**Cabless autonomous street sweeper: product brief**

**Who needs it and why**
- Cities, campuses and parks have footpaths and squares that are too narrow for a driven sweeper and too long for a broom.
- They want a small electric sweeper that works a shift without a driver.

**Work**
- Sweep at least 1.0 m wide, up to the kerb.
- Take sand, leaves, cigarette ends and drinks cans (66 mm across).
- Carry 75 kg of litter. One person empties it, lifting no more than 25 kg at a time.
- Keep dust down. If that takes water, a fill lasts at least 1.5 h.
- Run 6 h per charge, at up to 6 km/h.
- Sweep fully laden up 8 degrees.

**Size**
- At most 2.1 m long, 1.5 m wide and 1.6 m high.
- Turn a full circle inside a 4 m path.
- At most 500 kg empty, for depot trailers.

**Safety and surroundings**
- People walk close by. It must stop for them from full speed on level ground, and on touch at front and rear.
- Emergency stops within reach. Finger guards to ISO 13857.
- Rain, dust and sun, -10 to 40 °C.

**Must fit**
- Depot chargers: 48 V nominal, 30 A, overnight (8 h).

**Service**
- Wearing parts are changed with hand tools, the vehicle standing on its wheels.

**Business**
- 100 vehicles a year, middle price class.
- We build special vehicles in small series. We have metalworking, machining, plastics, paint and assembly shops, and regular suppliers of castings, forgings, mouldings, composites, rubber, electronics and drives.

**Design reasoning**

**What a laden shift weighs**

1. **Load cases.** I estimate 415 kg empty. A pessimistic sum of the pieces gives 465 kg, so I calculate with that: 465 + 75 litter + 25 water = 565 kg, or 5,540 N. Bumps count as 2.5 g.

**Getting litter off the ground**

2. **Brushes, not suction.** A suction mouth of 600 x 50 mm at 25 m/s moves 0.75 m³/s. At 2 kPa and 50% efficiency that takes 3 kW, or 18 kWh a shift. Two disc brushes and a roller average 350 W. The discs push litter inward. The roller turns against the travel and throws it up a hood into a hopper behind.

3. **Disc brushes.** They are 480 mm across and 800 mm apart, and lean 4 degrees forward and 4 outward, so they touch on the kerb side. The first touch points lie 2 x (400 + 240 sin 45°) = 1,140 mm apart. Pressed 7 mm further, the bristles reach 1,280 mm.

4. **Roller.** At 250 mm across and 500 rpm its tips run at 6.5 m/s, enough for a free throw of 2.2 m. The hopper window ends at 546 mm, so there is plenty left for friction on the hood. The window is 76 mm high, which passes a can. A front flap lifts its lip about 80 mm to let cans and leaves in.

**Brushes that follow the road**

5. **Arms that float.** A brush fixed to its actuator would be forced into every bump. Each disc therefore hangs on two parallel links, and the actuator pulls through a slot with 30 mm of free travel: it lifts, but never presses. About 8 kg hang 204 mm out, and the slanted actuator has a lever of 73 mm: 80 N x 204 / 73 = 220 N, of the 750 N it can pull. A tension spring pulls 15 N + 0.37 N/mm x 82 mm = 45 N and relieves the brush. I estimate that 32 to 45 N stay on the road. The roller hangs the same way, on two rockers.

**Three wheels between two brushes**

6. **One steered front wheel.** Two front wheels would stand where the discs and their arms must be. A single 260 mm wheel sits between them and keeps over 25 mm from the bristles in plan at any steering angle. At 60 degrees and a 1,000 mm wheelbase, the outermost corner runs on a radius of 1.69 m. Three wheels tip sooner, so the controller allows 0.8 m/s beyond 25 degrees. At that angle full speed gives 1.67² / 2.14 = 1.3 m/s², or 0.13 g, against an estimated 0.44 g for tipping.

7. **Torque, needed against given.**
   - Traction: 8 degrees, 3% rolling drag and brush drag make about 1,010 N x 0.16 m = 162 N m. The transaxle gives 6.4 x 30 x 0.92 = 176 N m. Two hub motors would need two drivers and two brakes.
   - Steering: turning a standing wheel that carries half the weight takes about 0.8 x 2,770 N x 0.03 m = 66 N m. The servo, geared 50:1 and 72:18, gives 60 rated and 120 peak. The stem runs in two 30206 taper bearings.
   - Discs: 45 N x 0.5 x 0.24 m = 5.4 N m, against 8.
   - Roller: 63 N x 0.5 x 0.125 m = 3.9 N m, against 9. The rest throws litter.

**Litter, dust and water**

8. **A drawer with tubs.** A tipping hopper would need lifting gear. Mine slides 360 mm out of the tail on ball slides and holds six tubs of 10 l, about 14 kg each at the rated load. Full of wet sand, one weighs 10 x 2 + 1 = 21 kg. Four tubs of 15 l would hold as much, but a full one would weigh 31 kg, too much for one lift. The slides fall 2 degrees, so the rim drops off its gasket.

9. **Air.** A 300 W fan draws through a 4 m² pleated filter above the hopper. A shaker drops the dust back. The fan wall has 8 mm slots, 21 mm from the impeller.

10. **Water.** The tank's usable 23 l feed two nozzles of 0.1 l/min.

**Frame and skin**

11. **Frame.** Two S355 tubes, 60 x 40 x 3, run from the tail to the front cross member. With the whole weight at mid-wheelbase, the worst section, at a rivet-nut hole near the middle, sees 93 MPa, or about 233 MPa at 2.5 g. S235 would be at its limit; S355 keeps a third in hand, but fatigue at the welds is still to be worked out. The batteries alone put about 102 MPa on the two cross tubes under the deck at 2.5 g, and about 112 on the tubes that carry those. Two more rails, set closer together, carry on to the steering. Hoops of 25 mm tube carry a deck, an electronics shelf and the panels.

12. **Panels.** Injection tools for skins 1.6 m long don't pay at 100 a year, and hand-laid laminate costs hours per panel. I thermoform 4 mm ABS. Between its end screws a flank grows 1.9 to 2.8 mm each way from the middle when 40 K warmer, at 70 to 100 x 10⁻⁶/K for ABS. The 11 mm screw holes allow 2.5 mm.

**Energy and stopping**

13. **Batteries.** 900 W x 6 h = 5.4 kWh. Two 48 V, 60 Ah lithium iron phosphate packs would last 6.4 h if fully drained, but only 5.8 h with a tenth held in reserve. Two of 80 Ah hold 7.68 kWh and weigh 101 kg. The fan's motor hangs 11 mm above them, so they grow sideways and take 670 mm across the deck. Lead-acid, used to half its charge, would weigh about 310 kg and break the mass limit.

14. **Stop chain.** Four buttons, contact edges at both ends, the nose lidar's 0.8 m field and the hopper switch feed a safety relay. Two buttons sit on the tail and two on the front corners, since nobody in front could reach the tail's. It cuts every drive and lets the spring-applied brake close. Sensors stay on.

15. **Cables and hoses.** Drivers stand on the shelf. Cables drop through trimmed openings, with slack loops to moving arms. Actuators, motors, bearings, slides, sensors, batteries and brushes are bought.

**Making**
- Frame tubes: sawn, three hoops bent, all welded in a jig and powder coated.
- Deck, brackets, links, tunnel: laser-cut and bent S235. Hopper: 5052 aluminium.
- Pins, hubs, stem: turned. Steering gears: hobbed.
- Steering bores: milled. One dowel sits in a hole and the other in a slot, so scatter in their spacing can't jam them.
- Panel stand-offs and camera housings: printed PA12, with their curved seats built in.
- Tubs and tank: rotomoulded HDPE. Wheel trims: moulded ASA.

**Assembly**
1. Weld and coat the frame, then set rivet nuts and dowels.
2. Fit steering and axle.
3. Fit tunnel, rockers, roller and belt, then the disc arms.
4. Fit hopper, batteries, filter, fan and tank.
5. Fit electronics.
6. Hang the panels with their sensors, then doors, disc brushes and wheel covers. Test the stop chain with the wheels raised.

**Service**
- The roller brush is two half shells. With the roller lifted and the right sill, hatch and clip off, they drop and slide out sideways.
- The filter leaves through the rear door, under a cover on four knobs.

**Check against the brief**
- Sweeping width 1.0 m: met, 1.14 m at first touch. Kerb: met, pressed bristles reach 640 mm from the middle, the body under 600. Pickup to be tested.
- Cans: to be tested. They pass the flap and the window, but the hood stands 50 mm from the roller, so the bristles must yield by 16 mm, or the hood must move out. Larger bottles won't pass the window.
- 75 kg: met for sand, 60 l x 1.5 kg/l = 90 kg. Lighter litter fills the tubs' 60 l first. Question to the buyer: must 75 kg hold below 1.25 kg/l? 25 kg per lift: met, 21 kg with a tub full of wet sand.
- Dust: to be tested. The 120 mm duct would run at 22 m/s at the fan's free rating of 900 m³/h, so the real flow will be lower.
- Water 1.5 h: met, nearly 2 h. A shift needs refills.
- 6 h: met at the estimated 900 W, with a tenth held in reserve: 7.68 kWh x 0.9 / 900 W = 7.7 h. Not shown at a steady 6 km/h: traction then takes 239 N x 1.67 m/s / 0.92 = 434 W instead of 200, which leaves 6.1 h before motor losses. The 900 W are to be tested.
- 6 km/h: met, 100 rpm on 320 mm tyres.
- 8 degrees laden: to be tested. The climb needs 162 of 176 N m, which leaves under a tenth. The driven wheels carry about half the weight and need a grip of 1,010 / 2,770 = 0.36, so wet leaves may stop it. If it fails, the axle needs more weight or torque.
- Size: met, 1.85 x 1.28 x 1.44 m.
- 4 m circle: met, 3.4 m.
- 500 kg: met, 465 kg at the pessimistic sum.
- Stopping for people, and on touch: to be tested. From full speed the brake (12 N m x 30 / 0.16 m = 2,250 N) needs at least 0.35 m, so the edges' 20 mm suit only creeping at 0.15 m/s. The lidar looks out at 692 mm and misses anyone lying down, so a lower safety field must be added.
- Emergency stops within reach: met, two on the tail, 1,030 mm above the ground, and two on the front corners, at 760 mm.
- ISO 13857: met at the fan inlet, 21 mm where 8 mm slots need 20, to be tested at belt and gears.
- Rain and dust: to be tested. Panel growth: not shown until the ABS is chosen. Above 90 x 10⁻⁶/K it needs wider holes; at 70 each screw must start within 0.6 mm of its hole's middle. Frost: missed for spraying, since the water freezes. Before a frost the depot drains the tank at its cock, runs the pump until the nozzles blow air and locks it in the controller, so dust must also be tested dry. The packs must not be charged below 0 °C, so each has a 150 W heater. From -10 to 5 °C the pair needs 101 kg x 1 kJ/kg K x 15 K / 300 W = 1.4 h before losses, which fits the 8 h with 5.3 h of charging.
- Charging: met, about 5.3 h at 30 A with the 80 Ah packs.
- Service by hand tools, on its wheels: met for the filter, to be tested for roller brush, disc brushes, belt and skirts, missed for tyres, which need a jack. Question to the buyer: is a jack allowed for them?
- Price: not costed.

Weak spots that stay open:
- With a fully worn roller, the skid under its pulley hangs about 33 mm over the road; a test must set the wear limit.
- The control board's actuator chips reach an estimated 135 °C of their 150, to be measured in 40 °C air.
- The filter's weld nuts need a check on the first frame.

Release waits for the lower safety field, the choice of ABS, the open sums, tests and costing, and for the buyer's answers on the jack and light litter.

design.py (build123d, millimetres) builds the pieces and their assembly, and ends with product, the parts list, where each made piece names the folder of its shop programs. Its other words: bodies: what moves as one, the first standing still; joins: how the copies of a body hold; joints: a tree, each at 0 in the pose drawn; stops: copies that meet at the end of a range; loops: pins that close a linkage; couples: gears, screws, belts and cables; followers: pushed along until they touch; rolls: how it runs on the floor; springs: their two ends; cables: drawn only; order: each copy with the way it comes from, and how far; show: about six seconds of the product at work; along: threaded on before the wire is fixed; carries: the load of its use; yearly: how many are made in a year; spec: the ratings, loads, sizes and flows of such a product; drives: what moves each axis; tools: tool points with their payload. Part 1 of 5:

FILE: design.py
"""Cabless autonomous street sweeper. X forward, Y left, Z up; the origin is on the floor under the rear axle."""
import math
from functools import cache

from build123d import *


# ---------------------------------------------------------------- Body lines
WALL, BLEND = 4, 22
SIDE_AXIS, SIDE_R, SIDE_Y = 220, 7500, 532  # the flank is a barrel about an upright axis
SIDE_LINE = [(SIDE_Y, 150), (SIDE_Y, 620, 3000), (455, 1360)]
SHOULDER_AXIS, SHOULDER_R = 100, 6000
SHOULDER_LINE = [(620, 830), (620, 840), (366, 1360)]
PILLAR = [(1262, 430, 150, 0), (1260, 422, 700, 1200), (1142, 382, 1076, 30), (860, 295, 1302, 0)]  # seam of flank and nose: x, y, z, radius
PILLAR_SLANT, WING_SLANT, PILLAR_PROUD = -0.7, 0.35, 7
CORNER = [(-318, 478, 150, 0), (-385, 470, 690, 300), (-380, 424, 1130, 30), (-318, 338, 1320, 0)]  # seam of flank and tail
CORNER_SLANT = 0.9
NOSE_AXIS = 860
NOSE_LINE = [(1296, 155), (1296, 249, 24), (1235, 300, 20), (1268, 375, 24), (1286, 760, 1500), (1262, 1037, 24), (1010, 1235)]
BROW_AXIS, BROW_R = 600, 440
TAIL_R = 2000
TAIL_LINE = [(372, 150), (436, 690, 300), (421, 1130, 30), (335, 1340)]  # distance behind the axle, height
ROOF_TOP, ROOF_AXIS, ROOF_R, ROOF_CAMBER = 1345, -100, 10500, 3700
ROOF_PLAN = [(-352, 400, 12), (250, 424, 3000), (952, 335, 290), (1046, 0, 420)]
RIM_PLAN = [(-352, 442, 12), (250, 474, 3000), (1000, 380, 330), (1100, 0, 480)]
RIM_INNER = [(-352, 364), (250, 394, 3000), (915, 306, 260), (1002, 0, 380)]
SKIRT_Y, BAND_LOW, BAND_TOP, SILL_LOW, SILL_SLOPE, BUMPER_SEAM = 572, 150, 215, 58, 1.25, 860
SILL_LINE = [(-420, 335), (-120, 392, 150), (70, 378, 110), (215, 232, 120), (620, 222, 900), (BUMPER_SEAM, 268), (1150, 268)]  # where the sill's slope meets y = 530
BUMPER_PLAN, EDGE_DEPTH = [(700, SKIRT_Y), (1281, SKIRT_Y, 190), (1377, 0, 1100)], 25
BUMPER_CREST = [(700, 420), (1128, 420, 90), (1196, 0, 900)]  # the same at z = 405
WINDOW = [(-420, 760), (-60, 760, 120), (50, 420, 16), (300, 425, 1500), (920, 492, 150), (886, 1135, 150), (300, 1190, 2500), (-420, 1205)]
DOOR_SEAM, SHUT_GAP = 36, 4
ARCH_R, TYRE_R = 174, 160
REAR_DOOR = [(-362, 200), (362, 200), (362, 935, 50), (-362, 935, 50)]


# ---------------------------------------------------------------- Sketch and surface helpers
def outline(corners, inset=0.0):
    """A face in XY through corners (u, v) or (u, v, radius), moved in all round by inset."""
    points, ends = [Vector(c[0], c[1]) for c in corners], []
    way = math.copysign(1, sum(points[k - 1].cross(p).Z for k, p in enumerate(points)))
    for k, (p, c) in enumerate(zip(points, corners)):
        a, b = (p - points[k - 1]).normalized(), (points[(k + 1) % len(points)] - p).normalized()
        turn = math.atan2(a.cross(b).Z, a.dot(b))
        na, nb = (Vector(-v.Y, v.X) * way for v in (a, b))
        p = p + (na + nb) * (inset / (1 + na.dot(nb)))
        radius = c[2] - inset * math.copysign(1, turn * way) if len(c) > 2 and c[2] else 0
        reach = max(radius, 0) * math.tan(abs(turn) / 2)
        ends.append((p - a * reach, a, p + b * reach))
    edges = []
    for k, (start, heading, end) in enumerate(ends):
        if (start - ends[k - 1][2]).length > 1e-6:
            edges.append(Edge.make_line(ends[k - 1][2], start))
        if (end - start).length > 1e-6:
            edges.append(Edge.make_tangent_arc(start, heading, end))
    face = Face(Wire(edges))
    return face if face.normal_at().Z > 0 else -face


def both(half, axis=1):
    """The corners of one half, then their mirror images; a last corner on the middle line stands once."""
    return [*half, *((*c[:axis], -c[axis], *c[axis + 1:]) for c in reversed(half) if c[axis])]


def barrel(line, t, centre, heading, arc, back):
    """What lies t inside a line of (distance along heading, z, radius), swung by arc about an upright axis at centre."""
    way = Vector(1, 0).rotate(Axis.Z, heading)
    start = way.rotate(Axis.Z, -arc / 2)
    corners = [(c[0] - way.dot(Vector(centre)), *c[1:]) for c in [*line, (back, line[-1][1]), (back, line[0][1])]]
    plane = Plane(origin=centre, x_dir=start, z_dir=start.cross(Vector(0, 0, 1)))
    return Solid.revolve(plane * outline(corners, t), arc, Axis(centre, (0, 0, 1)))


def drawn(line, t, way, reach=1200):
    """What lies t inside a closed line of (x, y, z, radius), drawn out both ways along a slanted direction."""
    plane = Plane(origin=(0, 0, 0), z_dir=way)
    corners = [(*tuple(plane.to_local_coords(Vector(c[:3])))[:2], c[3]) for c in line]
    return Solid.extrude(plane.offset(-reach) * outline(corners, t), plane.z_dir * 2 * reach)


def prism(face, plane, start, end):
    """A sketch laid on a plane and drawn from start to end along its normal."""
    return Solid.extrude(plane.offset(start) * face, plane.z_dir * (end - start))


def block(x0, x1, y0, y1, z0, z1):
    return Solid.make_box(x1 - x0, y1 - y0, z1 - z0, Plane((x0, y0, z0)))


def blended(body, t, way, radius=BLEND):
    """Rounds the creases that face along way, t under the skin; a negative radius fills valleys."""
    def sharp(edge):
        normals = [face.normal_at(edge @ 0.5) for face in body.faces() if any(edge.is_same(e) for e in face.edges())]
        return len(normals) == 2 and min(n.dot(Vector(way)) for n in normals) > 0.04 and 15 < normals[0].get_angle(normals[1]) < 75

    return body.fillet(abs(radius - t), body.edges().filter_by(sharp)) if t < WALL + 1 else body


def flank_y(x):
    """Half the body's width at x, below the waist."""
    return SIDE_Y - SIDE_R + math.sqrt(SIDE_R**2 - (x - SIDE_AXIS) ** 2)


def other_hand(part):
    return part.mirror(Plane.XZ)


@cache
def side_body(t=0):
    """The left side, t under its skin: barrel, shoulder, and the facets of pillar and rear corner."""
    front = drawn([*PILLAR, (-900, 295, 1365, 0), (-900, 430, 150, 0)], t, (PILLAR_SLANT, 1, 0))
    rear = drawn([*CORNER, (1900, 338, 1400, 0), (1900, 478, 150, 0)], t, (CORNER_SLANT, 1, 0), 1800)
    body = barrel(SIDE_LINE, t, (SIDE_AXIS, SIDE_Y - SIDE_R), 90, 20, 280)
    shoulder = barrel([(620, 140), *SHOULDER_LINE[1:]], t, (SHOULDER_AXIS, 480 - SHOULDER_R), 90, 28, 270)
    return blended((body & shoulder & front & rear).solid(), t, (0, 1, 0))


@cache
def nose_body(t=0):
    """The nose, t under its skin: the bowed centre, the brow under the visor, and a wing to each pillar."""
    centre = barrel(NOSE_LINE, t, (NOSE_AXIS, 0), 0, 170, NOSE_AXIS + 10)
    brow = Solid.make_cylinder(BROW_R - t, 330, Plane((BROW_AXIS, 0, 990)))
    seam = [(x - PILLAR_PROUD, y, z, r) for x, y, z, r in PILLAR]
    wing = drawn([*seam, (500, 295, 1302, 0), (500, 430, 150, 0)], t, (WING_SLANT, 1, 0)) & block(700, 1400, 100, 520, 100, 1400)
    body = centre.fuse(brow, wing, other_hand(wing), block(700, 1000, -150, 150, 160, 1100)) & block(850 + t, 1400, -480 + t, 480 - t, 165 + t, 1295 - t)
    return blended(body.solid(), t, (1, 0, 0), -BLEND)


@cache
def tail_body(t=0):
    return barrel(TAIL_LINE, t, (TAIL_R - 430, 0), 180, 34, 250)


def roof_z(x, y=0):
    return ROOF_TOP - (x - ROOF_AXIS) ** 2 / (2 * ROOF_R) - y * y / (2 * ROOF_CAMBER)


@cache
def roof_body(t=0):
    """All that lies t under the roof's crown."""
    grid = [[Vector(x, y, roof_z(x, y) - t) for y in range(-600, 601, 150)] for x in range(-700, 1301, 250)]
    return Solid.extrude(Face.make_surface_from_array_of_points(grid), (0, 0, t - 250))


@cache
def rim_body(t=0):
    """The visor lies on the roof and turns down at 45 degrees all round."""
    level = Plane(origin=(400, 0, 1287), x_dir=(1, 0, -0.033), z_dir=(0.033, 0, 1))
    plan = [(x - 400, *c) for x, *c in both([(-520, 434, 0), *RIM_PLAN[1:]])]
    slope = t * math.sqrt(2)
    cone = Solid.make_loft([(level.offset(h) * outline(plan, h + slope)).outer_wire() for h in (-110, 75)], ruled=True)
    return blended((cone & roof_body(t - WALL)).solid(), t, (0, 0, 1))


@cache
def sill_body(t=0):
    line = [(x, 530, z, *(r or [0])) for x, z, *r in SILL_LINE]
    slope = drawn([*line, (1150, 530, -300, 0), (-420, 530, -300, 0)], t, (0, 1, -SILL_SLOPE))
    plan = outline([(-440, 400), (-290, SKIRT_Y, 90), (1200, SKIRT_Y), (1200, 400)], t)
    return blended((slope & prism(plan, Plane.XY, 20, 600)).solid(), t, (0, 1, 0))


@cache
def bumper_body(t=0):
    lean = math.radians(48)
    low, high = outline(both(BUMPER_PLAN), t * math.sin(lean)), outline(both(BUMPER_CREST), t * math.sin(lean))
    drop = t * math.cos(lean)
    slope = Solid.make_loft([(Pos(0, 0, BAND_TOP - drop) * low).outer_wire(), (Pos(0, 0, 405 - drop) * high).outer_wire()], ruled=True)
    band = Solid.make_loft([(Pos(0, 0, z) * outline(both(BUMPER_PLAN), t + (z - BAND_TOP) * 0.05 + 0.9)).outer_wire() for z in (100, 410)], ruled=True)
    return blended((band & slope.fuse(block(700, 1500, -600, 600, 90, BAND_TOP - drop))).solid(), t, (0, 0, 1))


@cache
def valance_body(t=0):
    return barrel([(412, 60), (418, 228, 20), (366, 290)], t, (TAIL_R - 430, 0), 180, 32, 300)


# ---------------------------------------------------------------- Trim lines of the panels, seen along the pull of their moulds
SONARS, SONAR_Z, SONAR_HOLE = (982, -109), 668, 30
LOCK_X, LOCK_Z = 70, 950
NOSE_LIDAR_Z, NOSE_SONAR_Z, CAMERA_Z, LOW_CAMERA_Z = 692, 588, 1240, 1005
KEY_SWITCH, STATUS_LAMP = (-160, 640), (20, 1105)
FRONT_STOP = (350, 760)  # a stop button on each wing of the nose
LIDAR_X, ANTENNA_X = -176, 885
POD_LENS = (845, 1182)
LAMP_Z, TAIL_LAMP_Z = 570, 690
CONSOLE_Z, STOP_Y, REAR_LOCK = 1030, 135, (-328, 800)
CONSOLE_Y = (STOP_Y, -STOP_Y, 0, STOP_Y / 2)  # stop buttons, charging socket, sounder
TAIL_SONAR, REAR_LAMP, TAIL_CAMERA_Z = (415, 560), (425, 650), 1095
LOUVRE, DUCT = (-277, 1022), 120
REAR_HINGE, REAR_HINGE_Z = (-410, 400), (440, 720)
FLANK_TOP = [(925, 1250), (300, 1282, 3000), (-330, 1289)]


def disc(u, v, d):
    return Pos(u, v) * Face(Wire.make_circle(d / 2))


def pad(u, v, wide, high, radius=0):
    return outline([(u + i * wide / 2, v + j * high / 2, radius) for i, j in ((-1, -1), (1, -1), (1, 1), (-1, 1))])


def side_edge():
    """The left side from pillar to rear corner, before the window is cut."""
    front = [(1261, 268, 0), *((x, z, r) for x, _, z, r in PILLAR[1:3])]
    rear = [*((x, z, r) for x, _, z, r in CORNER[2:0:-1]), (-341, 335, 0)]
    return outline([*front, *FLANK_TOP, *rear, (75, 340, 60), (215, 204, 60), (700, 204, 60), (BUMPER_SEAM, 268, 60)])


def flank_trim():
    holes = [disc(x, SONAR_Z, SONAR_HOLE) for x in SONARS] + [disc(*POD_LENS, 30), disc(1190, LAMP_Z, 24), disc(-342, TAIL_LAMP_Z, 22)]
    return side_edge().cut(outline(WINDOW), *holes).face()


def door_trim():
    return (outline(WINDOW, SHUT_GAP) & outline([(DOOR_SEAM + 2, 300), (1000, 300), (1000, 1300), (DOOR_SEAM + 2, 1300)])).cut(disc(LOCK_X, LOCK_Z, 22)).face()


def quarter_trim():
    return (outline(WINDOW, SHUT_GAP) & side_edge() & outline([(-500, 495), (DOOR_SEAM - 2, 495), (DOOR_SEAM - 2, 1300), (-500, 1300)])).cut(disc(*STATUS_LAMP, 16)).face()


def nose_trim():
    edge = [(110, 228, 40), (190, 250, 40), (426, 250), (PILLAR[1][1] - 3, 700, 1200), (PILLAR[2][1] - 3, 1076, 30), (310, 1246), (250, 1266, 60), (0, 1272, 0)]
    window = pad(0, NOSE_LIDAR_Z, 140, 90, 12)
    return outline(both(edge, 0)).cut(window, disc(0, NOSE_SONAR_Z, 21.1), disc(0, CAMERA_Z, 22), disc(0, LOW_CAMERA_Z, 22), disc(*KEY_SWITCH, 22.6), *(disc(s * FRONT_STOP[0], FRONT_STOP[1], 22.8) for s in SIDES)).face()


def tail_trim():
    edge = [(472, 264), *((y - 4, z, r) for _, y, z, r in CORNER[1:3]), (348, 1288), (0, 1322, 3000)]
    holes = [disc(0, TAIL_CAMERA_Z, 22), disc(*LOUVRE, DUCT + 1), *(disc(s * y, z, d) for (y, z), d in ((TAIL_SONAR, 21.1), (REAR_LAMP, 16)) for s in SIDES)]
    return outline(both(edge, 0)).cut(outline(REAR_DOOR), pad(0, CONSOLE_Z, 340, 64, 14), *holes, *(pad(REAR_HINGE[1] + 10, z - 4, 52, 18, 8) for z in REAR_HINGE_Z)).face()


def rear_door_trim():
    return (outline(REAR_DOOR, SHUT_GAP) & pad(0, 664, 800, 800)).cut(disc(*REAR_LOCK, 24), *(pad(350, z + 5, 80, 18, 8) for z in REAR_HINGE_Z)).face()


def roof_trim():
    return outline([*both(ROOF_PLAN), (-415, 0, 1500)]).cut(disc(LIDAR_X, 0, 72), disc(ANTENNA_X, 0, 44)).face()


def rim_trim():
    return outline([*both(RIM_PLAN), *reversed(both(RIM_INNER))])


def sill_trim():
    top = [(x, z + SILL_SLOPE * (521 - flank_y(x)), *r) for x, z, *r in [(-345, 349), *SILL_LINE[1:5], (BUMPER_SEAM - 2, 267)]]
    low = [(BUMPER_SEAM - 2, BAND_LOW - 3, 12), (965, BAND_LOW - 3), (965, BAND_LOW - 8), (890, 118, 100), (815, SILL_LOW, 100), (-190, SILL_LOW), (-372, 215, 60), (-372, 300, 40)]
    arch = outline([(-ARCH_R, 0), (ARCH_R, 0), (ARCH_R, TYRE_R + ARCH_R, ARCH_R), (-ARCH_R, TYRE_R + ARCH_R, ARCH_R)])
    return outline([*top, *low]).cut(arch).face()


def bumper_trim():
    inner = [(BUMPER_SEAM + 2, flank_y(BUMPER_SEAM) + 3), (1060, flank_y(1060) + 4, 2000), (1243, 465, 14), (1268, 430, 12), (1203, 262, 12), (1278, 165, 50), (1312, 0, 500)]
    return outline([*both(inner), (BUMPER_SEAM + 2, -640), (1460, -640), (1460, 640), (BUMPER_SEAM + 2, 640)])


def valance_trim():
    return outline(both([(400, 120, 20), (464, 205, 20), (464, 260)], 0))


def panel(body, trim, plane, start, end):
    """A wall of even thickness under a body's skin, cut out along a trim line."""
    with BuildPart() as part:
        add(body(0))
        extrude(plane.offset(start) * trim, end - start, dir=plane.z_dir, mode=Mode.INTERSECT)
        add(body(WALL), mode=Mode.SUBTRACT)
    return part.part


# ---------------------------------------------------------------- Panels
@cache
def make_left_flank():
    return panel(side_body, flank_trim(), Plane.XZ, -600, -295)


@cache
def make_left_door():
    return panel(side_body, door_trim(), Plane.XZ, -600, -295)


@cache
def make_left_quarter():
    return panel(side_body, quarter_trim(), Plane.XZ, -600, -295)


@cache
def make_left_sill():
    return panel(sill_body, sill_trim(), Plane.XZ, -600, -420)


def make_right_flank():
    return other_hand(make_left_flank())


def make_right_door():
    return other_hand(make_left_door())


def make_right_quarter():
    return other_hand(make_left_quarter())


def make_right_sill():
    return other_hand(make_left_sill())


def make_nose():
    return panel(nose_body, nose_trim(), Plane.YZ, 870, 1400)


def make_tail():
    return panel(tail_body, tail_trim(), Plane.YZ, -500, -270)


def make_rear_door():
    return panel(tail_body, rear_door_trim(), Plane.YZ, -500, -270)


def make_valance():
    return panel(valance_body, valance_trim(), Plane.YZ, -500, -320)


def make_roof():
    return panel(roof_body, roof_trim(), Plane.XY, 1200, 1400)


def make_visor():
    return panel(rim_body, rim_trim(), Plane.XY, 1240, 1400)


def make_bumper():
    return panel(bumper_body, bumper_trim(), Plane.XY, BAND_LOW, 398)


# ---------------------------------------------------------------- Sizes of all that the covers hide
X, Y, Z = Vector(1, 0, 0), Vector(0, 1, 0), Vector(0, 0, 1)
SIDES = (1, -1)  # left, right
RAIL_Y, RAIL_LOW, RAIL_TOP, RAIL_W, RAIL_WALL = 400, 200, 260, 40, 3  # tube 60 x 40 x 3
RAIL_REAR, RAIL_FRONT, CROSS_X = -320, 760, (-300, 285, 740)
FRONT_RAIL_Y, FRONT_END = 200, 1190
TUBE, TUBE_WALL = 25, 2  # upper frame, tube 25 x 25 x 2
HOOP_X, HOOP_TOP, HOOP_R, PURLIN_Y, CONSOLE_RAIL_Z = (-277.5, 0, 740), 1240, 120, 265, 1107
DECK_Z, SHELF_Z, PLATE = 583, 960, 3  # upper faces
WAIST_Y, BEARER_X, POST_X, UPPER_POST_X, HANGER_X = 375, (320.5, 660), 1160, 1105, 402
HUB_FACE, HUB_PCD = 500, 100
STEER_X, FRONT_R, FORK_GAP, BRIDGE_Z, SERVO_Z = 1000, 130, 55, 300, 438
MODULE, GEAR_TEETH, PINION_TEETH = 2, 72, 18
SERVO_X = STEER_X + MODULE * (GEAR_TEETH + PINION_TEETH) / 2
HEAD_PILOT, SERVO_PILOT, BRIDGE_HALF, RIB_X = 76, 50, 197, (STEER_X - 86, STEER_X + 86)
DOWELS = [(1035, s * 124) for s in SIDES]
DOWEL_SEAT, DOWEL_SLOT = 8.02, (10, 8.05)  # reamed hole and milled slot of the servo bracket, slip fits on ISO 2338 8 m6
DISC_X, DISC_Y, DISC_R, DISC_LEAN, DISC_PLATE = 1072, 400, 240, 4, 132
POST_PIN, CARRIER_PIN, LINK_RISE, LIFT_BASE = Vector(792, 0, 225), Vector(996, 0, 185), 80, Vector(792, 0, 555)
LINK = CARRIER_PIN - POST_PIN
LIFT_SHARE = 0.4  # of the link, to the pin of the actuator
LIFT_PIN = POST_PIN + LINK * LIFT_SHARE + Z * LINK_RISE
ACTUATOR = (LIFT_BASE - LIFT_PIN).length
END_LINK, FLOAT, SHOE = 64, 30, (20, 16)  # each brush hangs in a slot: it can rise 80 mm (disc) or 60 mm (roller) with its actuator at rest
ROD_EYE = ACTUATOR - END_LINK
POST_HALF, LINK_HALF = 45, 39.6  # over the cheeks of post and carrier, and of the links between them
DISC_STROKE, ROLLER_STROKE, FLAP_STROKE = 30, 29, 45
WEAR_STROKE = 15  # lets the discs sink 42 mm and the roller 30 mm past first touch; new brushes work at 10, worn ones at 15
ROLLER_X, ROLLER_R, ROLLER_HALF, TUNNEL_Y, TUNNEL_LOW = 460, 125, 300, 306, 65
ROCKER_PIVOT, ROCKER_Y, ROLLER_MOTOR, ROCKER_PIN = (735, 165), 328, (660, 357), (600, 190)
ROCKER_LOW, ROCKER_TOP = 70, 175
BELT_Y, BIG_PULLEY, SMALL_PULLEY, BELT_SLOPE = 360, 50, 25, 49  # SPZ datum radii, for a belt of 850
BELT_SLACK, BELT_TAKE_UP = 13, 17  # travel of the motor in its slots, toward the roller and away from it
PULLEY_SEAT, MOTOR_LENGTH = BELT_Y - ROCKER_Y - 4, 220  # from the motor's flange
SHAFT_ENDS, SHAFT_TAP, CROSS_PIN_Y, DOG_R, HUB_FLANGE, BRUSH_NECK = (-ROCKER_Y - 11, BELT_Y + 10), 17, 314, 17, 14, 40
HUB_PIN, COLLAR_PIN = CROSS_PIN_Y - ROLLER_HALF, ROCKER_Y - 6 - CROSS_PIN_Y
SKIRT_X, SKIRT_Z, SKIRT_PITCH, REAR_SKIRT_Z, FLAP_SKIRT_Z = 474, 73, 125, 77, 97
HATCH = (332, 612, 130)  # opening in the right wall: from, to, top
FLAP_PIVOT, FLAP_X, FLAP_Y = Vector(664, 0, 140), 638, -200
FLAP_HALF = TUNNEL_Y - 1.3  # over its ears: each bush has 0.3 of end play to its wall
FLAP_PIN = FLAP_PIVOT + Vector(36, FLAP_Y, 0).rotate(Axis.Y, 40)
FLAP_BASE = FLAP_PIN + Z * (ACTUATOR + WEAR_STROKE)
LIFT_BOSS, SPRING_LUG = 19, 18
SPRING_D, SPRING_WIRE, SPRING_COILS, SPRING_FREE, SPRING_TENSION = 20, 2, 65, 164, 15  # close wound, with this initial tension in N
HOOD = [(308, 548), (470, 500), (635, 215), (635, 120)]  # 50 mm clear of new bristles
HOPPER_REAR, HOPPER_FRONT, HOPPER_Y, HOPPER_LOW, HOPPER_TOP, HOPPER_WALL, HOPPER_RIM = -320.5, 297, 305, 278, 572, 3, 20  # 107 l in all
TUB, TUB_WALL = (302, 197, 188), 4  # six of 10 l: 21 kg each when full of wet sand
SLIDE, SLIDE_AT, SLIDE_FALL, SLIDE_TRAVEL, SLIDE_HOLES = (610, 43, 22), (-10, 312), 2, 360, (-240, -160, 160, 240)
SLIDE_WAY = X.rotate(Axis.Y, -SLIDE_FALL)  # the hopper sinks off the deck gasket as it comes out
GASKET, STRAP_PAD, STRAP_GAP = 12, 6, 4  # foam, squeezed by a third; the hopper's gaskets are soft semi-closed EPDM, 4 kPa at most
HOPPER_SWITCH, FLAG_Z = (-331, -345), 562  # the switch, of 8 mm range, stands 3 mm over a steel flag
MOUTH, FILTER_X, FILTER_OPENING, KNOB_Y = (0, 508, 580, 76), -70, (330, 470), 270
FILTER_TOP, BOBBIN = DECK_Z + 100, 25
SHAKER_Z, SHAKER_WAY = FILTER_TOP + BOBBIN + 2 * PLATE, (FILTER_X + 41, 0)
HOUSING_REAR, HOUSING_FRONT, HOUSING_Y, HOUSING_TOP, FAN_Z = -282, 150, 302, 925, 818
FAN_OUTLET, ELBOW_R, ELBOW_END, LOUVRE_END, SPIGOT = Vector(HOUSING_FRONT + 53, -90, FAN_Z + 190), 48, 60, -355, 25
BATTERY, BATTERY_X, STRAP_X = (455, 335, 174), 492, (430, 620)
TANK, TANK_X, TANK_STRAP_Y = (250, 540, 200), 900, 110
HINGE, HINGE_LEG, DOOR_OPEN, NECK_R, NECK_W = (1000, 434), 250, 70, 140, 24
NECKS = {"lower": (DECK_Z, 162), "upper": (SHELF_Z, 176)}  # what a gooseneck stands on, and the angle at which it ends
ARM_END, STRAP_LEG, REAR_OPEN = Vector(140, 470), 260, 110
STRAPS = {"lower": (REAR_HINGE_Z[0], -357, 232), "upper": (REAR_HINGE_Z[1], -383, -292)}  # rear hinges: height, x inside the door, y of the end
REAR_SHOES = {"lower": ("lower", 262), "upper": ("upper", 262), "far": ("upper", -262)}  # strap, y
SILL_BRACKET_X, LATCH_Y, LATCH_STUD, NOZZLE = (225, 570), 120, 20, (1262, 320)
BOND = 0.1  # glue line; a bead of methacrylate takes up the scatter of the formed panels
BOARD_AT, BOARD, BOARD_RISE, PLUG_ROW = (905, 135), (200, 110), 10, 46
COVER, COVER_SEAL, BOARD_LEAD = (220, 144, 48), 10, 26
BOARD_HOLES = [*((x, y) for x in (-94, 94) for y in (-49, 49)), (20, 32), (-4, -49)]
BOARD_INLETS = {"enable": -75, "supply": -40, "drivers": 15, "computer": 45}
BOARD_WAYS = {way: 8 * k - 76 for k, way in enumerate([
    "roller lift", "flap lift", "left lift", "right lift", "pump", "shaker", "light strip", "sounder", "left lamp", "right lamp", "left tail lamp", "right tail lamp",
    "encoder", "nose sonar", "left front sonar", "right front sonar", "left rear sonar", "right rear sonar", "left tail sonar", "right tail sonar"])}
# Boxes on the shelf and the deck: length, width, height, and where their copies stand
BOXES = {
    "Traction driver": ((170, 130, 55), [(520, -298, SHELF_Z)]),
    "Motor driver": ((130, 80, 40), [(510, y, SHELF_Z) for y in (-150, -50, 50, 150, 250)]),
    "Contactor": ((60, 55, 70), [(690, -300, SHELF_Z)]),
    "Fuse box": ((90, 130, 45), [(700, -180, SHELF_Z)]),
    "Safety relay": ((90, 80, 75), [(700, -70, SHELF_Z)]),
    "Converter 24 V": ((90, 75, 35), [(700, 15, SHELF_Z)]),
    "Converter 12 V": ((90, 75, 35), [(700, 110, SHELF_Z)]),
    "Router": ((90, 110, 32), [(700, 230, SHELF_Z)]),
    "Computer": ((190, 210, 70), [(905, -140, SHELF_Z)]),
    "Positioning receiver": ((80, 100, 35), [(1085, 0, SHELF_Z)]),
    "Main switch": ((70, 60, 55), [(207, -335, DECK_Z)]),
    "Water pump": ((90, 60, 60), [(1105, -290, DECK_Z)]),
    "Shaker": ((110, 70, 70), [(FILTER_X, 0, SHAKER_Z)]),
}
SHELF_WAYS = [(615, -60, 30, 330, 12), (615, 290, 30, 120, 12), (905, 250, 180, 30, 12), (1085, -110, 40, 40, 18)]  # cable ways
AXLE_WAY, OVERFLOW_WAY, TRIM = (195, 345), (1050, -235), 2  # edge trim lines each way
DECK_WAYS = [(815, -310, 60, 50, 20), (815, 310, 60, 50, 20), (1110, -130, 40, 40, 18)]

# Turned pieces, as (radius, height)
HEAD_LINE = [(30.99, -12), (HEAD_PILOT / 2 - 0.02, -12), (HEAD_PILOT / 2 - 0.02, 0), (60, 0), (60, 10), (38, 10), (38, 90), (30.99, 90), (30.99, 73), (27, 73), (27, 15), (30.99, 15)]  # seats for 30206
STEM_LINE = [(0, 272), (12, 272), (12, 282), (20, 282), (20, 298), (15, 298), (15, 413), (12.5, 413), (12.5, 432), (3, 432), (3, 420), (0, 420)]
GEAR_LINE = [(15.01, 0), (21, 0), (21, 5), (74, 5), (74, 25), (15.01, 25)]
PINION_LINE = [(7.01, 0), (20, 0), (20, 24), (7.01, 24)]
FRONT_AXLE_LINE = [(5, -55), (10, -55), (10, -31), (13, -31), (13, 31), (10, 31), (10, 55), (5, 55), (5, 31), (0, 31), (0, -31), (5, -31)]
FLANGE_LINE = [(10.01, 82), (20, 82), (20, 106), (55, 106), (55, 114), (20, 114), (20, 120), (10.01, 120)]
CARTRIDGE_LINE = [(23.49, -6), (30, -6), (30, 0), (46, 0), (46, 6), (30, 6), (30, 16), (21, 16), (21, 12), (23.49, 12)]  # seat for 2204
HUB_LINE = [(10.01, -HUB_FLANGE), (23, -HUB_FLANGE), (23, 0), (12.5, 0), (12.5, 22), (10.01, 22)]
PIVOT_LINE = [(0, -30), (9.96, -30), (9.96, 0), (25, 0), (25, 5), (0, 5)]
STALK_LINE = [(4, -34), (8, -34), (8, 0), (12, 0), (12, 24), (7.94, 24), (7.94, 40), (4, 40)]  # M16 x 1.5 below, 5/8-11 antenna mount above
DISH_LINE = [(10, -6), (32.6, -6), (32.6, 0), (88, 0), (103, 12), (103, 18), (88, 26), (10, 26)]
BOSS_LINE = [(0, 0), (12, 0), (12, LIFT_BOSS), (0, LIFT_BOSS)]
SPACERS = {"Wheel spacer": (20.2, 27, 10), "Bearing spacer": (20.2, 27, 8), "Roller collar": (20.02, 25, 20), "Actuator spacer": (10.2, 16, 30), "Lift spacer": (10.2, 16, 28.2), "Hinge boss": (8.1, 20, 12)}  # bore, outside, length
KEYSEATS = {"Steering stem": [(402, 8, 20, 15, 4)], "Roller shaft": [(BELT_Y - 1, 6, 16, 10, 3.5)]}  # DIN 6885: middle, width, length, shaft radius, depth
KEYWAYS = {"Steering gear": (8, 18.3), "Steering pinion": (5, 9.3), "Disc flange": (6, 12.8)}  # DIN 6885: width, reach from the axis


def at(point, way=Z, across=None):
    """A place whose Z points along way."""
    way = Vector(way).normalized()
    return Plane(origin=point, z_dir=way, x_dir=across or (X if abs(way.X) < 0.9 else Z).cross(way).cross(way) * -1).location


def across(place):
    """The same place on the other side of the vehicle, for a piece that is its own mirror image."""
    plane = Plane(place)
    return Plane(*(Vector(v.X, -v.Y, v.Z) for v in (plane.origin, plane.x_dir, plane.z_dir))).location


def paired(*places):
    return [*places, *map(across, places)]


def on_skin(body, point, way, depth=0):
    """The place where a line from inside leaves a body, with Z square to the skin."""
    spot, normal = max(body(depth).find_intersection_points(Axis(point, way)), key=lambda hit: hit[0].dot(way))
    return at(spot, normal)


def ring(radius, count, start=0):
    return [Vector(radius, 0).rotate(Axis.Z, start + 360 * k / count) for k in range(count)]


def grid(xs, ys, z):
    return [at((x, y, z)) for x in xs for y in ys]


def along(start, end):
    """A place at start whose X points at end, for a piece that swings about Y."""
    way = (end - start).normalized()
    return Plane(origin=start, x_dir=way, z_dir=way.cross(Y)).location


WHEELS = [at((0, s * HUB_FACE, TYRE_R), Y * s, Vector(-0.55, 0, -0.83)) for s in SIDES]
DISC = Location((DISC_X, 0, round(DISC_R * math.sqrt(1 - math.cos(math.radians(DISC_LEAN)) ** 4), 1)), (0, DISC_LEAN, 0))
LANES = [Pos(0, s * DISC_Y, 0) for s in SIDES]
CARRIERS = [lane * DISC for lane in LANES]
DISCS = [carrier * Rot(-s * DISC_LEAN, 0, 0) for carrier, s in zip(CARRIERS, SIDES)]  # leaning forward and outward, they touch on the kerb side
CARTRIDGES = [at((ROLLER_X, s * ROCKER_Y, ROLLER_R), Y * s) for s in SIDES]
PIVOTS = [at((ROCKER_PIVOT[0], s * 394, ROCKER_PIVOT[1]), Y * s) for s in SIDES]
MOTOR = at((ROLLER_MOTOR[0], ROCKER_Y - 6, ROLLER_MOTOR[1]), Y)
FAN = at((HOUSING_FRONT + 3, 0, FAN_Z), X)
ROLLER_ROD = Vector(ROCKER_PIN[0], -ROCKER_Y - LIFT_BOSS - 7.5, ROCKER_PIN[1])
ROLLER_BASE = ROLLER_ROD + Z * ACTUATOR
ACTUATORS = [*(lane * along(LIFT_BASE, LIFT_PIN) for lane in LANES), along(ROLLER_BASE, ROLLER_ROD), along(FLAP_BASE, FLAP_PIN) * Rot(180, 0, 0)]
RODS = [*ACTUATORS[:3], ACTUATORS[3] * Pos(WEAR_STROKE, 0, 0)]
HANGER_BOSSES = [at(base + Y * (LIFT_BOSS + 10.5), -Y) for base in (ROLLER_BASE, FLAP_BASE)]
LINKS = [lane * along(POST_PIN + Z * h, CARRIER_PIN + Z * h) for lane in LANES for h in (0, LINK_RISE)]
# Springs bear part of each brush's weight: 32 to 45 N stay on a disc and 55 to 63 N on the roller
LOWER_LUGS = [*(link * at((160, 0, 24 + SPRING_LUG), -Z) for link in LINKS[1::2]), at((450, ROCKER_Y - 3, ROCKER_TOP + SPRING_LUG), -Z)]
SPRING_LENGTH = DECK_Z - PLATE - SPRING_LUG - LOWER_LUGS[0].position.Z
UPPER_LUGS = [Pos(lug.position + Z * SPRING_LENGTH) for lug in LOWER_LUGS]
SLIDES = [at((SLIDE_AT[0], s * HOPPER_Y, SLIDE_AT[1]), Y * s, SLIDE_WAY) for s in SIDES]
HOPPER_RAILS = [Pos(SLIDE_AT[0], s * (HOPPER_Y + SLIDE[2] + 4), RAIL_TOP) * Rot(0, 0, 90 - 90 * s) for s in SIDES]
CLAMP_X = (FILTER_X - 150, FILTER_X + 150)
LOCKS = [*paired(on_skin(side_body, (LOCK_X, 0, LOCK_Z), Y) * Rot(0, 0, 180)), on_skin(tail_body, (0, *REAR_LOCK), -X)]
LOCKS[2] = at(LOCKS[2].position, Plane(LOCKS[2]).z_dir, Plane(LOCKS[2]).z_dir.cross(Z) * -1)
SONAR_PLACES = paired(*(on_skin(side_body, (x, 0, SONAR_Z), Y) for x in SONARS))
POD = on_skin(side_body, (POD_LENS[0], 0, POD_LENS[1]), Y)
LAMP = at((1251, 470, LAMP_Z), (1, 0.35, 0))
TAIL_LAMP = on_skin(side_body, (-342, 0, TAIL_LAMP_Z), Y).position
ANTENNA_Z, LIDAR_Z, CONSOLE_X = round(roof_z(ANTENNA_X)) + 10, 1373, -436

# Stand-offs bonded inside the left panels: body, root, way to the panel, pad, depth of the tube or plate that it is screwed to, and whether it lies on it
# Each screw is tightened to 2 N m, and has 2.5 mm of play all round under a nylon-faced washer, for the frame's scatter and the panels' growth in the sun
STEM, MOUNT_HOLE = 24, 11
PANEL_SCREWS = {PLATE: 16, 4: 16, TUBE: 40, RAIL_W: 55, RAIL_TOP - RAIL_LOW: 75}  # length for each depth
MOUNTS = {
    "flank foot": (side_body, (350, 386, RAIL_TOP + STEM / 2), Y, 50, 60, True),
    "flank heel": (side_body, (HOOP_X[0], 412.5, 480), Y, 50, TUBE, False),
    "flank toe": (side_body, (1100, 400, DECK_Z + STEM / 2), Y, 50, PLATE, True),
    "rear eave": (side_body, (-200, PURLIN_Y + TUBE / 2, HOOP_TOP), Y, 44, TUBE, False),
    "front eave": (side_body, (560, PURLIN_Y + TUBE / 2, HOOP_TOP), Y, 44, TUBE, False),
    "quarter mount": (side_body, (HOOP_X[0], 412.5, 960), Y, 60, TUBE, False),
    "door strike": (side_body, (HOOP_X[1], 412.5, LOCK_Z), Y, 100, TUBE, False),
    "sill mount": (sill_body, (-235, 420, 232), Y, 44, RAIL_W, False),
    "bumper horn": (bumper_body, (1268, 230, RAIL_LOW + STEM / 2), X, 56, 4, True),
    "bumper ear": (bumper_body, (900, 470, RAIL_LOW + STEM / 2), Y, 56, 4, True),
    "lower nose mount": (nose_body, (1180, 130, DECK_Z + STEM / 2), X, 50, PLATE, True),
    "upper nose mount": (nose_body, (1150, 130, SHELF_Z + STEM / 2), X, 50, PLATE, True),
    "tail mount": (tail_body, (HOOP_X[0] - TUBE / 2, RAIL_Y, 380), -X, 50, TUBE, False),
    "tail strike": (tail_body, (HOOP_X[0] - TUBE / 2, RAIL_Y, REAR_LOCK[1]), -X, 104, TUBE, False),
    "console mount": (tail_body, (HOOP_X[0] - TUBE / 2, STOP_Y, CONSOLE_RAIL_Z), -X, 50, TUBE, False),
    "valance mount": (valance_body, (RAIL_REAR, 250, 226), -X, 44, RAIL_W, False),
    "rear roof mount": (roof_body, (-60, PURLIN_Y, HOOP_TOP + TUBE / 2), Z, 70, TUBE, False),
    "front roof mount": (roof_body, (660, PURLIN_Y, HOOP_TOP + TUBE / 2), Z, 70, TUBE, False),
}


def seat(name):
    """Where a stand-off meets the frame, with Z toward the head of its screw."""
    _, root, way, _, _, lying = MOUNTS[name]
    return at(Vector(root) + way * 14 - Z * STEM / 2, -Z) if lying else at(root, -way)


def ears(name):
    (length, _, _), places = BOXES[name]
    return [at((x + s * (length / 2 + 8), y, z + 3)) for x, y, z in places for s in SIDES]


def pins(point, half=POST_HALF):
    """The heads of a pin of each disc arm, on the outer side."""
    return paired(LANES[0] * at(point + Y * half, Y))


def on_arm(reach, z):
    """A point of the left door's arm, reach from its far end."""
    root = ring(NECK_R, 1, NECKS["upper"][1])[0] + HINGE
    return ARM_END + (root - ARM_END).normalized() * reach + Z * z


STOP_REACH = Vector(110, NECK_W / 2 + 5)
DOOR_STOP = STOP_REACH.rotate(Axis.Z, HINGE_LEG)  # one screw head between the leg and the heel of the upper gooseneck
HEEL = HINGE_LEG + DOOR_OPEN + 2 * math.degrees(math.atan2(STOP_REACH.Y, STOP_REACH.X))
REAR_STOP = Vector(18, -14).rotate(Axis.Z, STRAP_LEG - REAR_OPEN)


# Screws by their job: piece, and the places of their heads. All that have no locking nut go in with medium thread locker
FIXINGS = {
    "axle": ("Screw M10x20", grid((-45, 45), (RAIL_Y, -RAIL_Y), RAIL_LOW + RAIL_WALL)),
    **{f"{n} wheel": ("Bolt M10x20", [w * Pos(p + Z * 4) for p in ring(HUB_PCD / 2, 4, 45)]) for n, w in zip(("left", "right"), WHEELS)},
    **{f"{n} cover": ("Button screw M8x20", [w * Pos(0, 0, 10)]) for n, w in zip(("left", "right"), WHEELS)},
    "head": ("Screw M8x30", [at(p + (STEER_X, 0, BRIDGE_Z - 6), -Z) for p in ring(49, 4, 45)]),
    "front axle": ("Bolt M10x25", paired(at((STEER_X, FORK_GAP + 8, FRONT_R), Y))),
    "gear guard": ("Screw M5x10", [at(p + (STEER_X, 0, BRIDGE_Z + 4)) for p in ring(92, 4, 135)[:2]]),
    "servo bracket": ("Screw M6x10", grid((975, 1095), (-124, 124), BRIDGE_Z + 4)),
    "servo": ("Screw M6x20", grid((SERVO_X - 31, SERVO_X + 31), (-31, 31), SERVO_Z + 8)),
    "pinion": ("Screw M5x12", [at((SERVO_X, 0, 392), -Z)]),
    "encoder": ("Screw M5x12", grid((STEER_X,), (-28, 28), SERVO_Z + 3)),
    "link pins": ("Link pin", pins(POST_PIN) + pins(POST_PIN + Z * LINK_RISE) + pins(LIFT_BASE)),
    **{f"{n} carrier pins": ("Link pin", [pins(CARRIER_PIN + Z * h)[k] for h in (0, LINK_RISE)]) for k, n in enumerate(("left", "right"))},
    **{f"{n} lift pin": ("Lift pin", [pins(LIFT_PIN, LINK_HALF)[k]]) for k, n in enumerate(("left", "right"))},
    **{f"{n} gearmotor": ("Screw M6x16", [d * p for p in grid((-36, 36), (-36, 36), DISC_PLATE + 10)]) for n, d in zip(("left", "right"), DISCS)},
    **{f"{n} flange": ("Screw M8x20", [d * at((0, 0, 79), -Z)]) for n, d in zip(("left", "right"), DISCS)},
    **{f"{n} brush": ("Screw M6x30", [d * at(p + Z * 86.4, -Z) for p in ring(42, 3, 60)]) for n, d in zip(("left", "right"), DISCS)},
    "tunnel": ("Screw M6x16", [at((308, y, 230), X) for y in (-250, -85, 85, 250)]),
    "tunnel top": ("Button screw M6x16", [at((305, y, DECK_Z - PLATE - TUBE / 2), -X) for y in (-290, 290)]),
    "side skirts": ("Button screw M5x12", [at((SKIRT_X + k * SKIRT_PITCH, s * (TUNNEL_Y + 9) - 1, SKIRT_Z), Y * s) for s in SIDES for k in (-1, 0, 1)]),
    "hatch": ("Screw M6x16", [at((x, -TUNNEL_Y - 4, z), -Y) for x, z in ((321, 146), (625, 92))]),
    "rear skirt": ("Button screw M5x16", [at((299, y, REAR_SKIRT_Z), -X) for y in (-270, 0, 270)]),
    "front skirt": ("Button screw M5x16", [at((FLAP_X - 6, y, FLAP_SKIRT_Z), -X) for y in (-270, 0, 270)]),
    "flap pivots": ("Door pin", paired(at(FLAP_PIVOT + Y * (TUNNEL_Y - 10), -Y))),
    "flap pin": ("Door pin", [at(FLAP_PIN - Y * 6, -Y)]),
    "rocker pivots": ("Screw M5x12", [p * Pos(s * 18, 0, 5) for p in PIVOTS for s in SIDES]),
    "cartridges": ("Screw M6x12", [c * Pos(p + Z * 6) for c in CARTRIDGES for p in ring(38, 3, 60)]),
    "shaft ends": ("Button screw M8x16", [at((ROLLER_X, end + 4 * s, ROLLER_R), Y * s) for end, s in zip(SHAFT_ENDS[::-1], SIDES)]),
    "roller motor": ("Screw M6x16", [MOTOR * Pos(p + Z * 7.6) for p in ring(50, 4, 45)]),
    "motor pulley": ("Screw M5x12", [MOTOR * Pos(0, 0, PULLEY_SEAT + 22)]),
    "pulley guard": ("Screw M6x16", grid((490, 680), (RAIL_Y + 4,), RAIL_TOP + 2)),
    **{f"{name} lift base": ("Rocker pin", [boss * Pos(0, 0, LIFT_BOSS + 25)]) for name, boss in zip(("roller", "flap"), HANGER_BOSSES)},
    "roller lift pin": ("Float pin", [at(ROLLER_ROD - Y * 7.5, -Y)]),
    "filter": ("Filter knob", grid(CLAMP_X, (-KNOB_Y, KNOB_Y), FILTER_TOP + PLATE)),
    "bobbins": ("Button screw M6x10", [at((x, 0, FILTER_TOP), -Z) for x in CLAMP_X]),
    "shaker bar": ("Button screw M6x10", grid(CLAMP_X, (0,), SHAKER_Z)),
    "housing": ("Screw M5x12", grid((-240, -70, 100), (-HOUSING_Y - 32, HOUSING_Y + 32), DECK_Z + 2)),
    "housing cover": ("Cover knob", [at((HOUSING_REAR - 5, y, z), -X) for y in (-290, 290) for z in (660, 860)]),
    "fan": ("Screw M6x16", [at((HOUSING_FRONT + 7, y, FAN_Z + z), X) for y in (-165, 165) for z in (-60, 60)]),
    "battery straps": ("Screw M6x16", grid(STRAP_X, (-350, 350), DECK_Z + 3)),
    "tank straps": ("Screw M5x12", grid((TANK_X - 143, TANK_X + 143), (-TANK_STRAP_Y, TANK_STRAP_Y), DECK_Z + 2)),
    **{name.lower(): ("Screw M5x12", ears(name)) for name in BOXES},
    "slide channels": ("Screw M6x10", [place * Pos(x, 0, SLIDE[2] + 4) for place in SLIDES for x in SLIDE_HOLES]),
    "slide bars": ("Button screw M6x12", [place * at((x, 0, -HOPPER_WALL), -Z) for place in SLIDES for x in SLIDE_HOLES]),
    "switch flag": ("Screw M5x12", [at((HOPPER_SWITCH[0], -HOPPER_Y - 2, FLAG_Z - drop), -Y) for drop in (22, 46)]),
    "board spacers": ("Board spacer", [Pos(*BOARD_AT, SHELF_Z) * Pos(p) for p in BOARD_HOLES]),
    "board": ("Screw M3x6", [Pos(*BOARD_AT, SHELF_Z + BOARD_RISE + 1.6) * Pos(p) for p in BOARD_HOLES]),
    "board cover": ("Screw M5x12", grid((BOARD_AT[0] - COVER[0] / 2 - 18, BOARD_AT[0] + COVER[0] / 2 + 18), (BOARD_AT[1],), SHELF_Z + 2)),
    "lidar bracket": ("Screw M5x12", grid((1200,), (-88, 88), DECK_Z + 2)),
    "nose lidar": ("Screw M5x10", [at((1215, y, NOSE_LIDAR_Z - 42), -Z) for y in (-35, 35)]),
    "roof lidar": ("Screw M6x130", [at((LIDAR_X, y, HOOP_TOP + TUBE / 2), -Z) for y in (-24, 24)]),
    "sill brackets": ("Panel screw M6x75", [at((x, s * RAIL_Y, RAIL_TOP)) for s in SIDES for x in SILL_BRACKET_X]),  # reached through the side doors
    "hinge pins": ("Hinge pin", [at((HINGE[0], s * HINGE[1], z + 10)) for s in SIDES for z, _ in NECKS.values()]),
    **{f"{n} {level} shoe": ("Screw M6x20", [at((p.X + HINGE[0], s * (p.Y + HINGE[1]), z + 22.6)) for a in (5, 14) for p in ring(NECK_R, 1, end + a)]) for n, s in zip(("left", "right"), SIDES) for level, (z, end) in NECKS.items()},
    **{f"{n} far shoe": ("Screw M6x20", [paired(at(on_arm(reach, SHELF_Z + 22.6)))[k] for reach in (15, 45)]) for k, n in enumerate(("left", "right"))},
    **{f"{name} rear shoe": ("Screw M6x20", grid(STRAPS[level][1:2], (y - 15, y + 15), STRAPS[level][0] + 22.6)) for name, (level, y) in REAR_SHOES.items()},
    "door stops": ("Screw M6x12", paired(at(DOOR_STOP + (*HINGE, SHELF_Z)))),
    "rear stops": ("Screw M6x10", [at(REAR_STOP + (*REAR_HINGE, z)) for z in REAR_HINGE_Z]),
    "rear hinge pins": ("Door pin", [at((*REAR_HINGE, z + 10)) for z in REAR_HINGE_Z]),
    "hopper handle": ("Button screw M6x12", [at((HOPPER_REAR + HOPPER_WALL, y, 500), X) for y in (-80, 80)]),
    "nozzles": ("Spray nozzle", paired(at((*NOZZLE, RAIL_LOW - 4), -Z))),
    **{name: (f"Panel screw M6x{PANEL_SCREWS[deep]}", paired(seat(name) * Pos(0, 0, deep))) for name, (*_, deep, _) in MOUNTS.items()},
}
SUNK = {"axle": RAIL_TOP - RAIL_LOW}  # heads inside a tube, reached through its other wall

SHOULDERS = {"Link pin": (10, 90, 8, 13), "Lift pin": (10, 80, 8, 13), "Rocker pin": (10, 25, 8, 13), "Float pin": (10, 15, 8, 13), "Door pin": (8, 10, 6, 11), "Hinge pin": (8, 25, 6, 11)}  # ISO 7379: shoulder, its length, thread, its length
SHANKS = {**{n: s[1] + s[3] for n, s in SHOULDERS.items()}, "Filter knob": 110, "Cover knob": 15, "Board spacer": 6, "Spray nozzle": 10, **{f"Panel screw M6x{n}": n - 2 for n in PANEL_SCREWS.values()}}
RIVET_NUTS = {"Rivet nut M5": (5, 7, 10.5), "Rivet nut M6": (6, 9, 13)}  # thread, hole, length as set
# Washers and nuts on the screws of a job: piece, and for each job how far under the heads it sits
SEATED = {
    "Rivet nut M5": {"encoder": 3, "rear skirt": 6, "housing": 2, "tank straps": 2, "board cover": 2, "lidar bracket": 2, "switch flag": 2, **{name.lower(): 3 for name in BOXES}},
    "Rivet nut M6": {"servo": 8, "tunnel": 3, "tunnel top": 3, "hatch": 2, "pulley guard": 2, "housing cover": 2, "fan": 4, "battery straps": 3, "sill brackets": RAIL_TOP - RAIL_LOW},
    "Weld nut": {"side skirts": 8, "front skirt": 10},
    "Washer": {"roller motor": 0},
    "Thick washer": {"roller lift base": 0, "flap lift base": 0},
    "Wide washer": {job: 0 for job in FIXINGS if job.endswith((" shoe", " brush"))},
    "Locking nut M6": {"hinge pins": 25, "flap pivots": 12, "door stops": PLATE},
    "Locking nut M8": {"head": 16, **{job: SHOULDERS[piece][1] for job, (piece, _) in FIXINGS.items() if piece in ("Link pin", "Lift pin")}},
    "Nozzle nut": {"nozzles": 4},
}


def shank(piece):
    return SHANKS.get(piece) or float(piece.rpartition("x")[2])


def places_of(piece):
    return [place for name, places in FIXINGS.values() if name == piece for place in places]


def seats_of(piece):
    return [place * Pos(0, 0, -depth) * Rot(180, 0, 0) for job, depth in SEATED[piece].items() for place in FIXINGS[job][1]]


# ---------------------------------------------------------------- Features
def plate(face, plane, start, end, mode=Mode.ADD):
    """Extrudes a sketch from start to end along the plane's normal."""
    extrude(plane.offset(start) * face, end - start, dir=plane.z_dir, mode=mode)


def cut(face, plane, start, end):
    plate(face, plane, start, end, Mode.SUBTRACT)


def drill(d, *jobs, frame=Location(), start=0.0):
    """Holes of diameter d where the screws of these jobs pass, for a piece that stands at frame."""
    add([Solid.make_cylinder(d / 2, shank(FIXINGS[job][0]) + 2 - start, Plane(frame.inverse() * place * Pos(0, 0, -shank(FIXINGS[job][0]) - 2)))
         for job in jobs for place in FIXINGS[job][1]], mode=Mode.SUBTRACT)


def drill_tube(d, access, *jobs, frame=Location()):
    """Holes for screws whose heads lie inside a tube, and wider ones in its other wall for head and key."""
    drill(d, *jobs, frame=frame)
    add([Solid.make_cylinder(access / 2, SUNK[job], Plane(frame.inverse() * place * Pos(0, 0, 1))) for job in jobs for place in FIXINGS[job][1]], mode=Mode.SUBTRACT)


def drill_for_nuts(*jobs, frame=Location()):
    """Holes for the rivet nuts of these jobs."""
    for job in jobs:
        drill(next(hole for piece, (_, hole, _) in RIVET_NUTS.items() if job in SEATED[piece]), job, frame=frame)


def bend_radius(t):
    return t if t < 6 else 8


def strip(path, t):
    """The section of a bent sheet: the metal lies to the left of the path."""
    points = [Vector(p) for p in path]
    ways = [(b - a).normalized() for a, b in zip(points, points[1:])]
    near, far = [], []
    for p, a, b in zip(points, [ways[0], *ways], [*ways, ways[-1]]):
        na, nb, turn = Z.cross(a), Z.cross(b), a.cross(b).Z
        q, bent = p + (na + nb) * (t / (1 + na.dot(nb))), abs(turn) > 1e-6
        near.append((p.X, p.Y, bent * (bend_radius(t) + t * (turn > 0))))
        far.append((q.X, q.Y, bent * (bend_radius(t) + t * (turn < 0))))
    return outline(near + far[::-1])


def hat(half, high, foot, t):
    """A top-hat section, half wide and high inside, standing on v = 0."""
    return strip([(-half - foot, 0), (-half, 0), (-half, high), (half, high), (half, 0), (half + foot, 0)], t)


def tube(wide, high, wall, u=0, v=0):
    return pad(u, v, wide, high, 2 * wall).cut(pad(u, v, wide - 2 * wall, high - 2 * wall, wall)).face()


def broken(line, edge=0.5):
    """A turned outline with its outside corners chamfered."""
    points, corners = [Vector(p) for p in line], []
    for k, p in enumerate(points):
        a, b = (p - points[k - 1]).normalized(), (points[(k + 1) % len(points)] - p).normalized()
        corners += [p - a * edge, p + b * edge] if a.cross(b).Z > 0.9 and p.X > 0 else [p]
    return [(p.X, p.Y) for p in corners]


def spin(line, mode=Mode.ADD, place=Location()):
    """Revolves an outline of (radius, height) about Z."""
    revolve(place * (Plane.XZ * outline(line)), Axis(place.position, Plane(place).z_dir), mode=mode)


def rod(d, start, end, u=0, v=0, plane=Plane.XY, mode=Mode.ADD):
    plate(disc(u, v, d), plane, start, end, mode)


def hexagon(flats):
    return outline([(p.X, p.Y) for p in ring(flats / math.sqrt(3), 6)])


def slot(u, v, length, width, angle=0):
    half = (length - width) / 2
    edges = [Edge.make_line((-half, -width / 2), (half, -width / 2)), Edge.make_three_point_arc((half, -width / 2), (length / 2, 0), (half, width / 2))]
    return Pos(u, v) * Rot(0, 0, angle) * Face(Wire([*edges, *(e.rotate(Axis.Z, 180) for e in edges)]))


def bar(points, width):
    """A band with round ends along a line of points."""
    return Face(Wire.make_polygon([Vector(p) for p in points], close=False).offset_2d(width / 2))


def round_both(big, r, small, s):
    """The outline round two circles."""
    way = (small - big).normalized()
    angle = math.degrees(math.acos((r - s) / (small - big).length))
    a, b = way.rotate(Axis.Z, angle), way.rotate(Axis.Z, -angle)
    return Face(Wire([Edge.make_three_point_arc(big + a * r, big - way * r, big + b * r), Edge.make_line(big + b * r, small + b * s),
                      Edge.make_three_point_arc(small + b * s, small + way * s, small + a * s), Edge.make_line(small + a * s, big + a * r)]))


def keyseats(name):
    for middle, width, length, radius, depth in KEYSEATS[name]:
        cut(slot(0, middle, length, width, 90), Plane.YZ, radius - depth, radius + 1)


def keyway(width, reach, start, end, mode=Mode.SUBTRACT):
    plate(pad(reach / 2, 0, reach, width), Plane.XY, start, end, mode)


def gear_face(teeth, backlash=0.15):
    """Involute teeth of 20 degrees, one of them on X."""
    pitch = MODULE * teeth / 2
    base, tip, root = pitch * math.cos(math.radians(20)), pitch + MODULE, pitch - 1.25 * MODULE
    involute = lambda r: math.sqrt(max(r * r / base**2 - 1, 0)) - math.acos(min(base / r, 1))
    half = lambda r: (math.pi * MODULE / 2 - backlash) / (2 * pitch) + involute(pitch) - involute(r)
    spot = lambda r, a: Vector(r * math.cos(a), r * math.sin(a))
    radii, edges = [max(base, root) + (tip - max(base, root)) * k / 4 for k in range(5)], []
    for k in range(teeth):
        mid, step = 2 * math.pi * k / teeth, 2 * math.pi / teeth
        for s in SIDES:
            edges.append(Edge.make_spline([spot(r, mid + s * half(r)) for r in radii]))
            if base > root:
                edges.append(Edge.make_line(spot(root, mid + s * half(root)), spot(base, mid + s * half(base))))
        edges.append(Edge.make_three_point_arc(spot(tip, mid - half(tip)), spot(tip, mid), spot(tip, mid + half(tip))))
        edges.append(Edge.make_three_point_arc(spot(root, mid + half(root)), spot(root, mid + step / 2), spot(root, mid + step - half(root))))
    return Face(Wire(edges))


# ---------------------------------------------------------------- Welded frame
RAIL_Z = (RAIL_LOW + RAIL_TOP) / 2
RAIL_H = RAIL_TOP - RAIL_LOW
LEFT_RAIL = Pos(0, RAIL_Y, RAIL_Z)
INSIDE = RAIL_Y - RAIL_W / 2


def side_rail():
    with BuildPart() as part:
        plate(tube(RAIL_W, RAIL_H, RAIL_WALL), Plane.YZ, RAIL_REAR, RAIL_FRONT)
        drill_tube(11, 17, "axle", frame=LEFT_RAIL)
        drill(MOUNT_HOLE, "flank foot", "sill mount", "sill brackets", frame=LEFT_RAIL)
    return part.part


def make_left_rail():
    with BuildPart() as part:
        add(side_rail())
        drill_for_nuts("pulley guard", frame=LEFT_RAIL)
    return part.part


def make_right_rail():
    return other_hand(side_rail())


def cross_member(half, x=0, clear=(), nutted=()):
    with BuildPart() as part:
        plate(tube(RAIL_W, RAIL_H, RAIL_WALL), Plane.XZ, -half, half)
        for job in clear:
            drill(MOUNT_HOLE, job, frame=Pos(x, 0, RAIL_Z))
        drill_for_nuts(*nutted, frame=Pos(x, 0, RAIL_Z))
    return part.part


def make_rear_cross_member():
    return cross_member(INSIDE, CROSS_X[0], ["valance mount"])


def make_middle_cross_member():
    return cross_member(INSIDE, CROSS_X[1], nutted=["tunnel"])


def make_front_cross_member():
    return cross_member(INSIDE)


def make_nose_cross_member():
    return cross_member(FRONT_RAIL_Y - RAIL_W / 2)


def make_front_rail():
    with BuildPart() as part:
        plate(tube(RAIL_W, RAIL_H, RAIL_WALL), Plane.YZ, RAIL_FRONT, FRONT_END)
    return part.part


def hoop(x, *jobs):
    with BuildPart() as part:
        with BuildLine(Plane.YZ):
            FilletPolyline((-RAIL_Y, RAIL_TOP), (-RAIL_Y, HOOP_TOP), (RAIL_Y, HOOP_TOP), (RAIL_Y, RAIL_TOP), radius=HOOP_R)
        sweep(Pos(0, -RAIL_Y, RAIL_TOP) * tube(TUBE, TUBE, TUBE_WALL))
        for job in jobs:
            drill(MOUNT_HOLE, job, frame=Pos(x, 0, 0))
    return part.part


def make_rear_hoop():
    return hoop(HOOP_X[0], "flank heel", "quarter mount", "tail mount", "tail strike")


def make_middle_hoop():
    return hoop(HOOP_X[1], "door strike")


def make_front_hoop():
    return hoop(HOOP_X[2])


def frame_tube(plane, start, end, frame=Location(), jobs=()):
    with BuildPart() as part:
        plate(tube(TUBE, TUBE, TUBE_WALL), plane, start, end)
        for job in jobs:
            drill(MOUNT_HOLE, job, frame=frame)
    return part.part


def make_left_rear_purlin():
    return frame_tube(Plane.YZ, HOOP_X[0] + TUBE / 2, HOOP_X[1] - TUBE / 2, Pos(0, PURLIN_Y, HOOP_TOP), ["rear eave", "rear roof mount"])


def make_left_front_purlin():
    return frame_tube(Plane.YZ, HOOP_X[1] + TUBE / 2, HOOP_X[2] - TUBE / 2, Pos(0, PURLIN_Y, HOOP_TOP), ["front eave", "front roof mount"])


def make_right_rear_purlin():
    return other_hand(make_left_rear_purlin())


def make_right_front_purlin():
    return other_hand(make_left_front_purlin())


def make_waist_rail():
    return frame_tube(Plane.YZ, HOOP_X[0] - TUBE / 2, HOOP_X[2] + TUBE / 2)


def make_front_bearer():
    return frame_tube(Plane.XZ, TUBE / 2 - WAIST_Y, WAIST_Y - TUBE / 2)


def make_rear_bearer():
    """Holds the top of the tunnel too."""
    with BuildPart() as part:
        add(make_front_bearer())
        drill_for_nuts("tunnel top", frame=Pos(BEARER_X[0], 0, DECK_Z - PLATE - TUBE / 2))
    return part.part
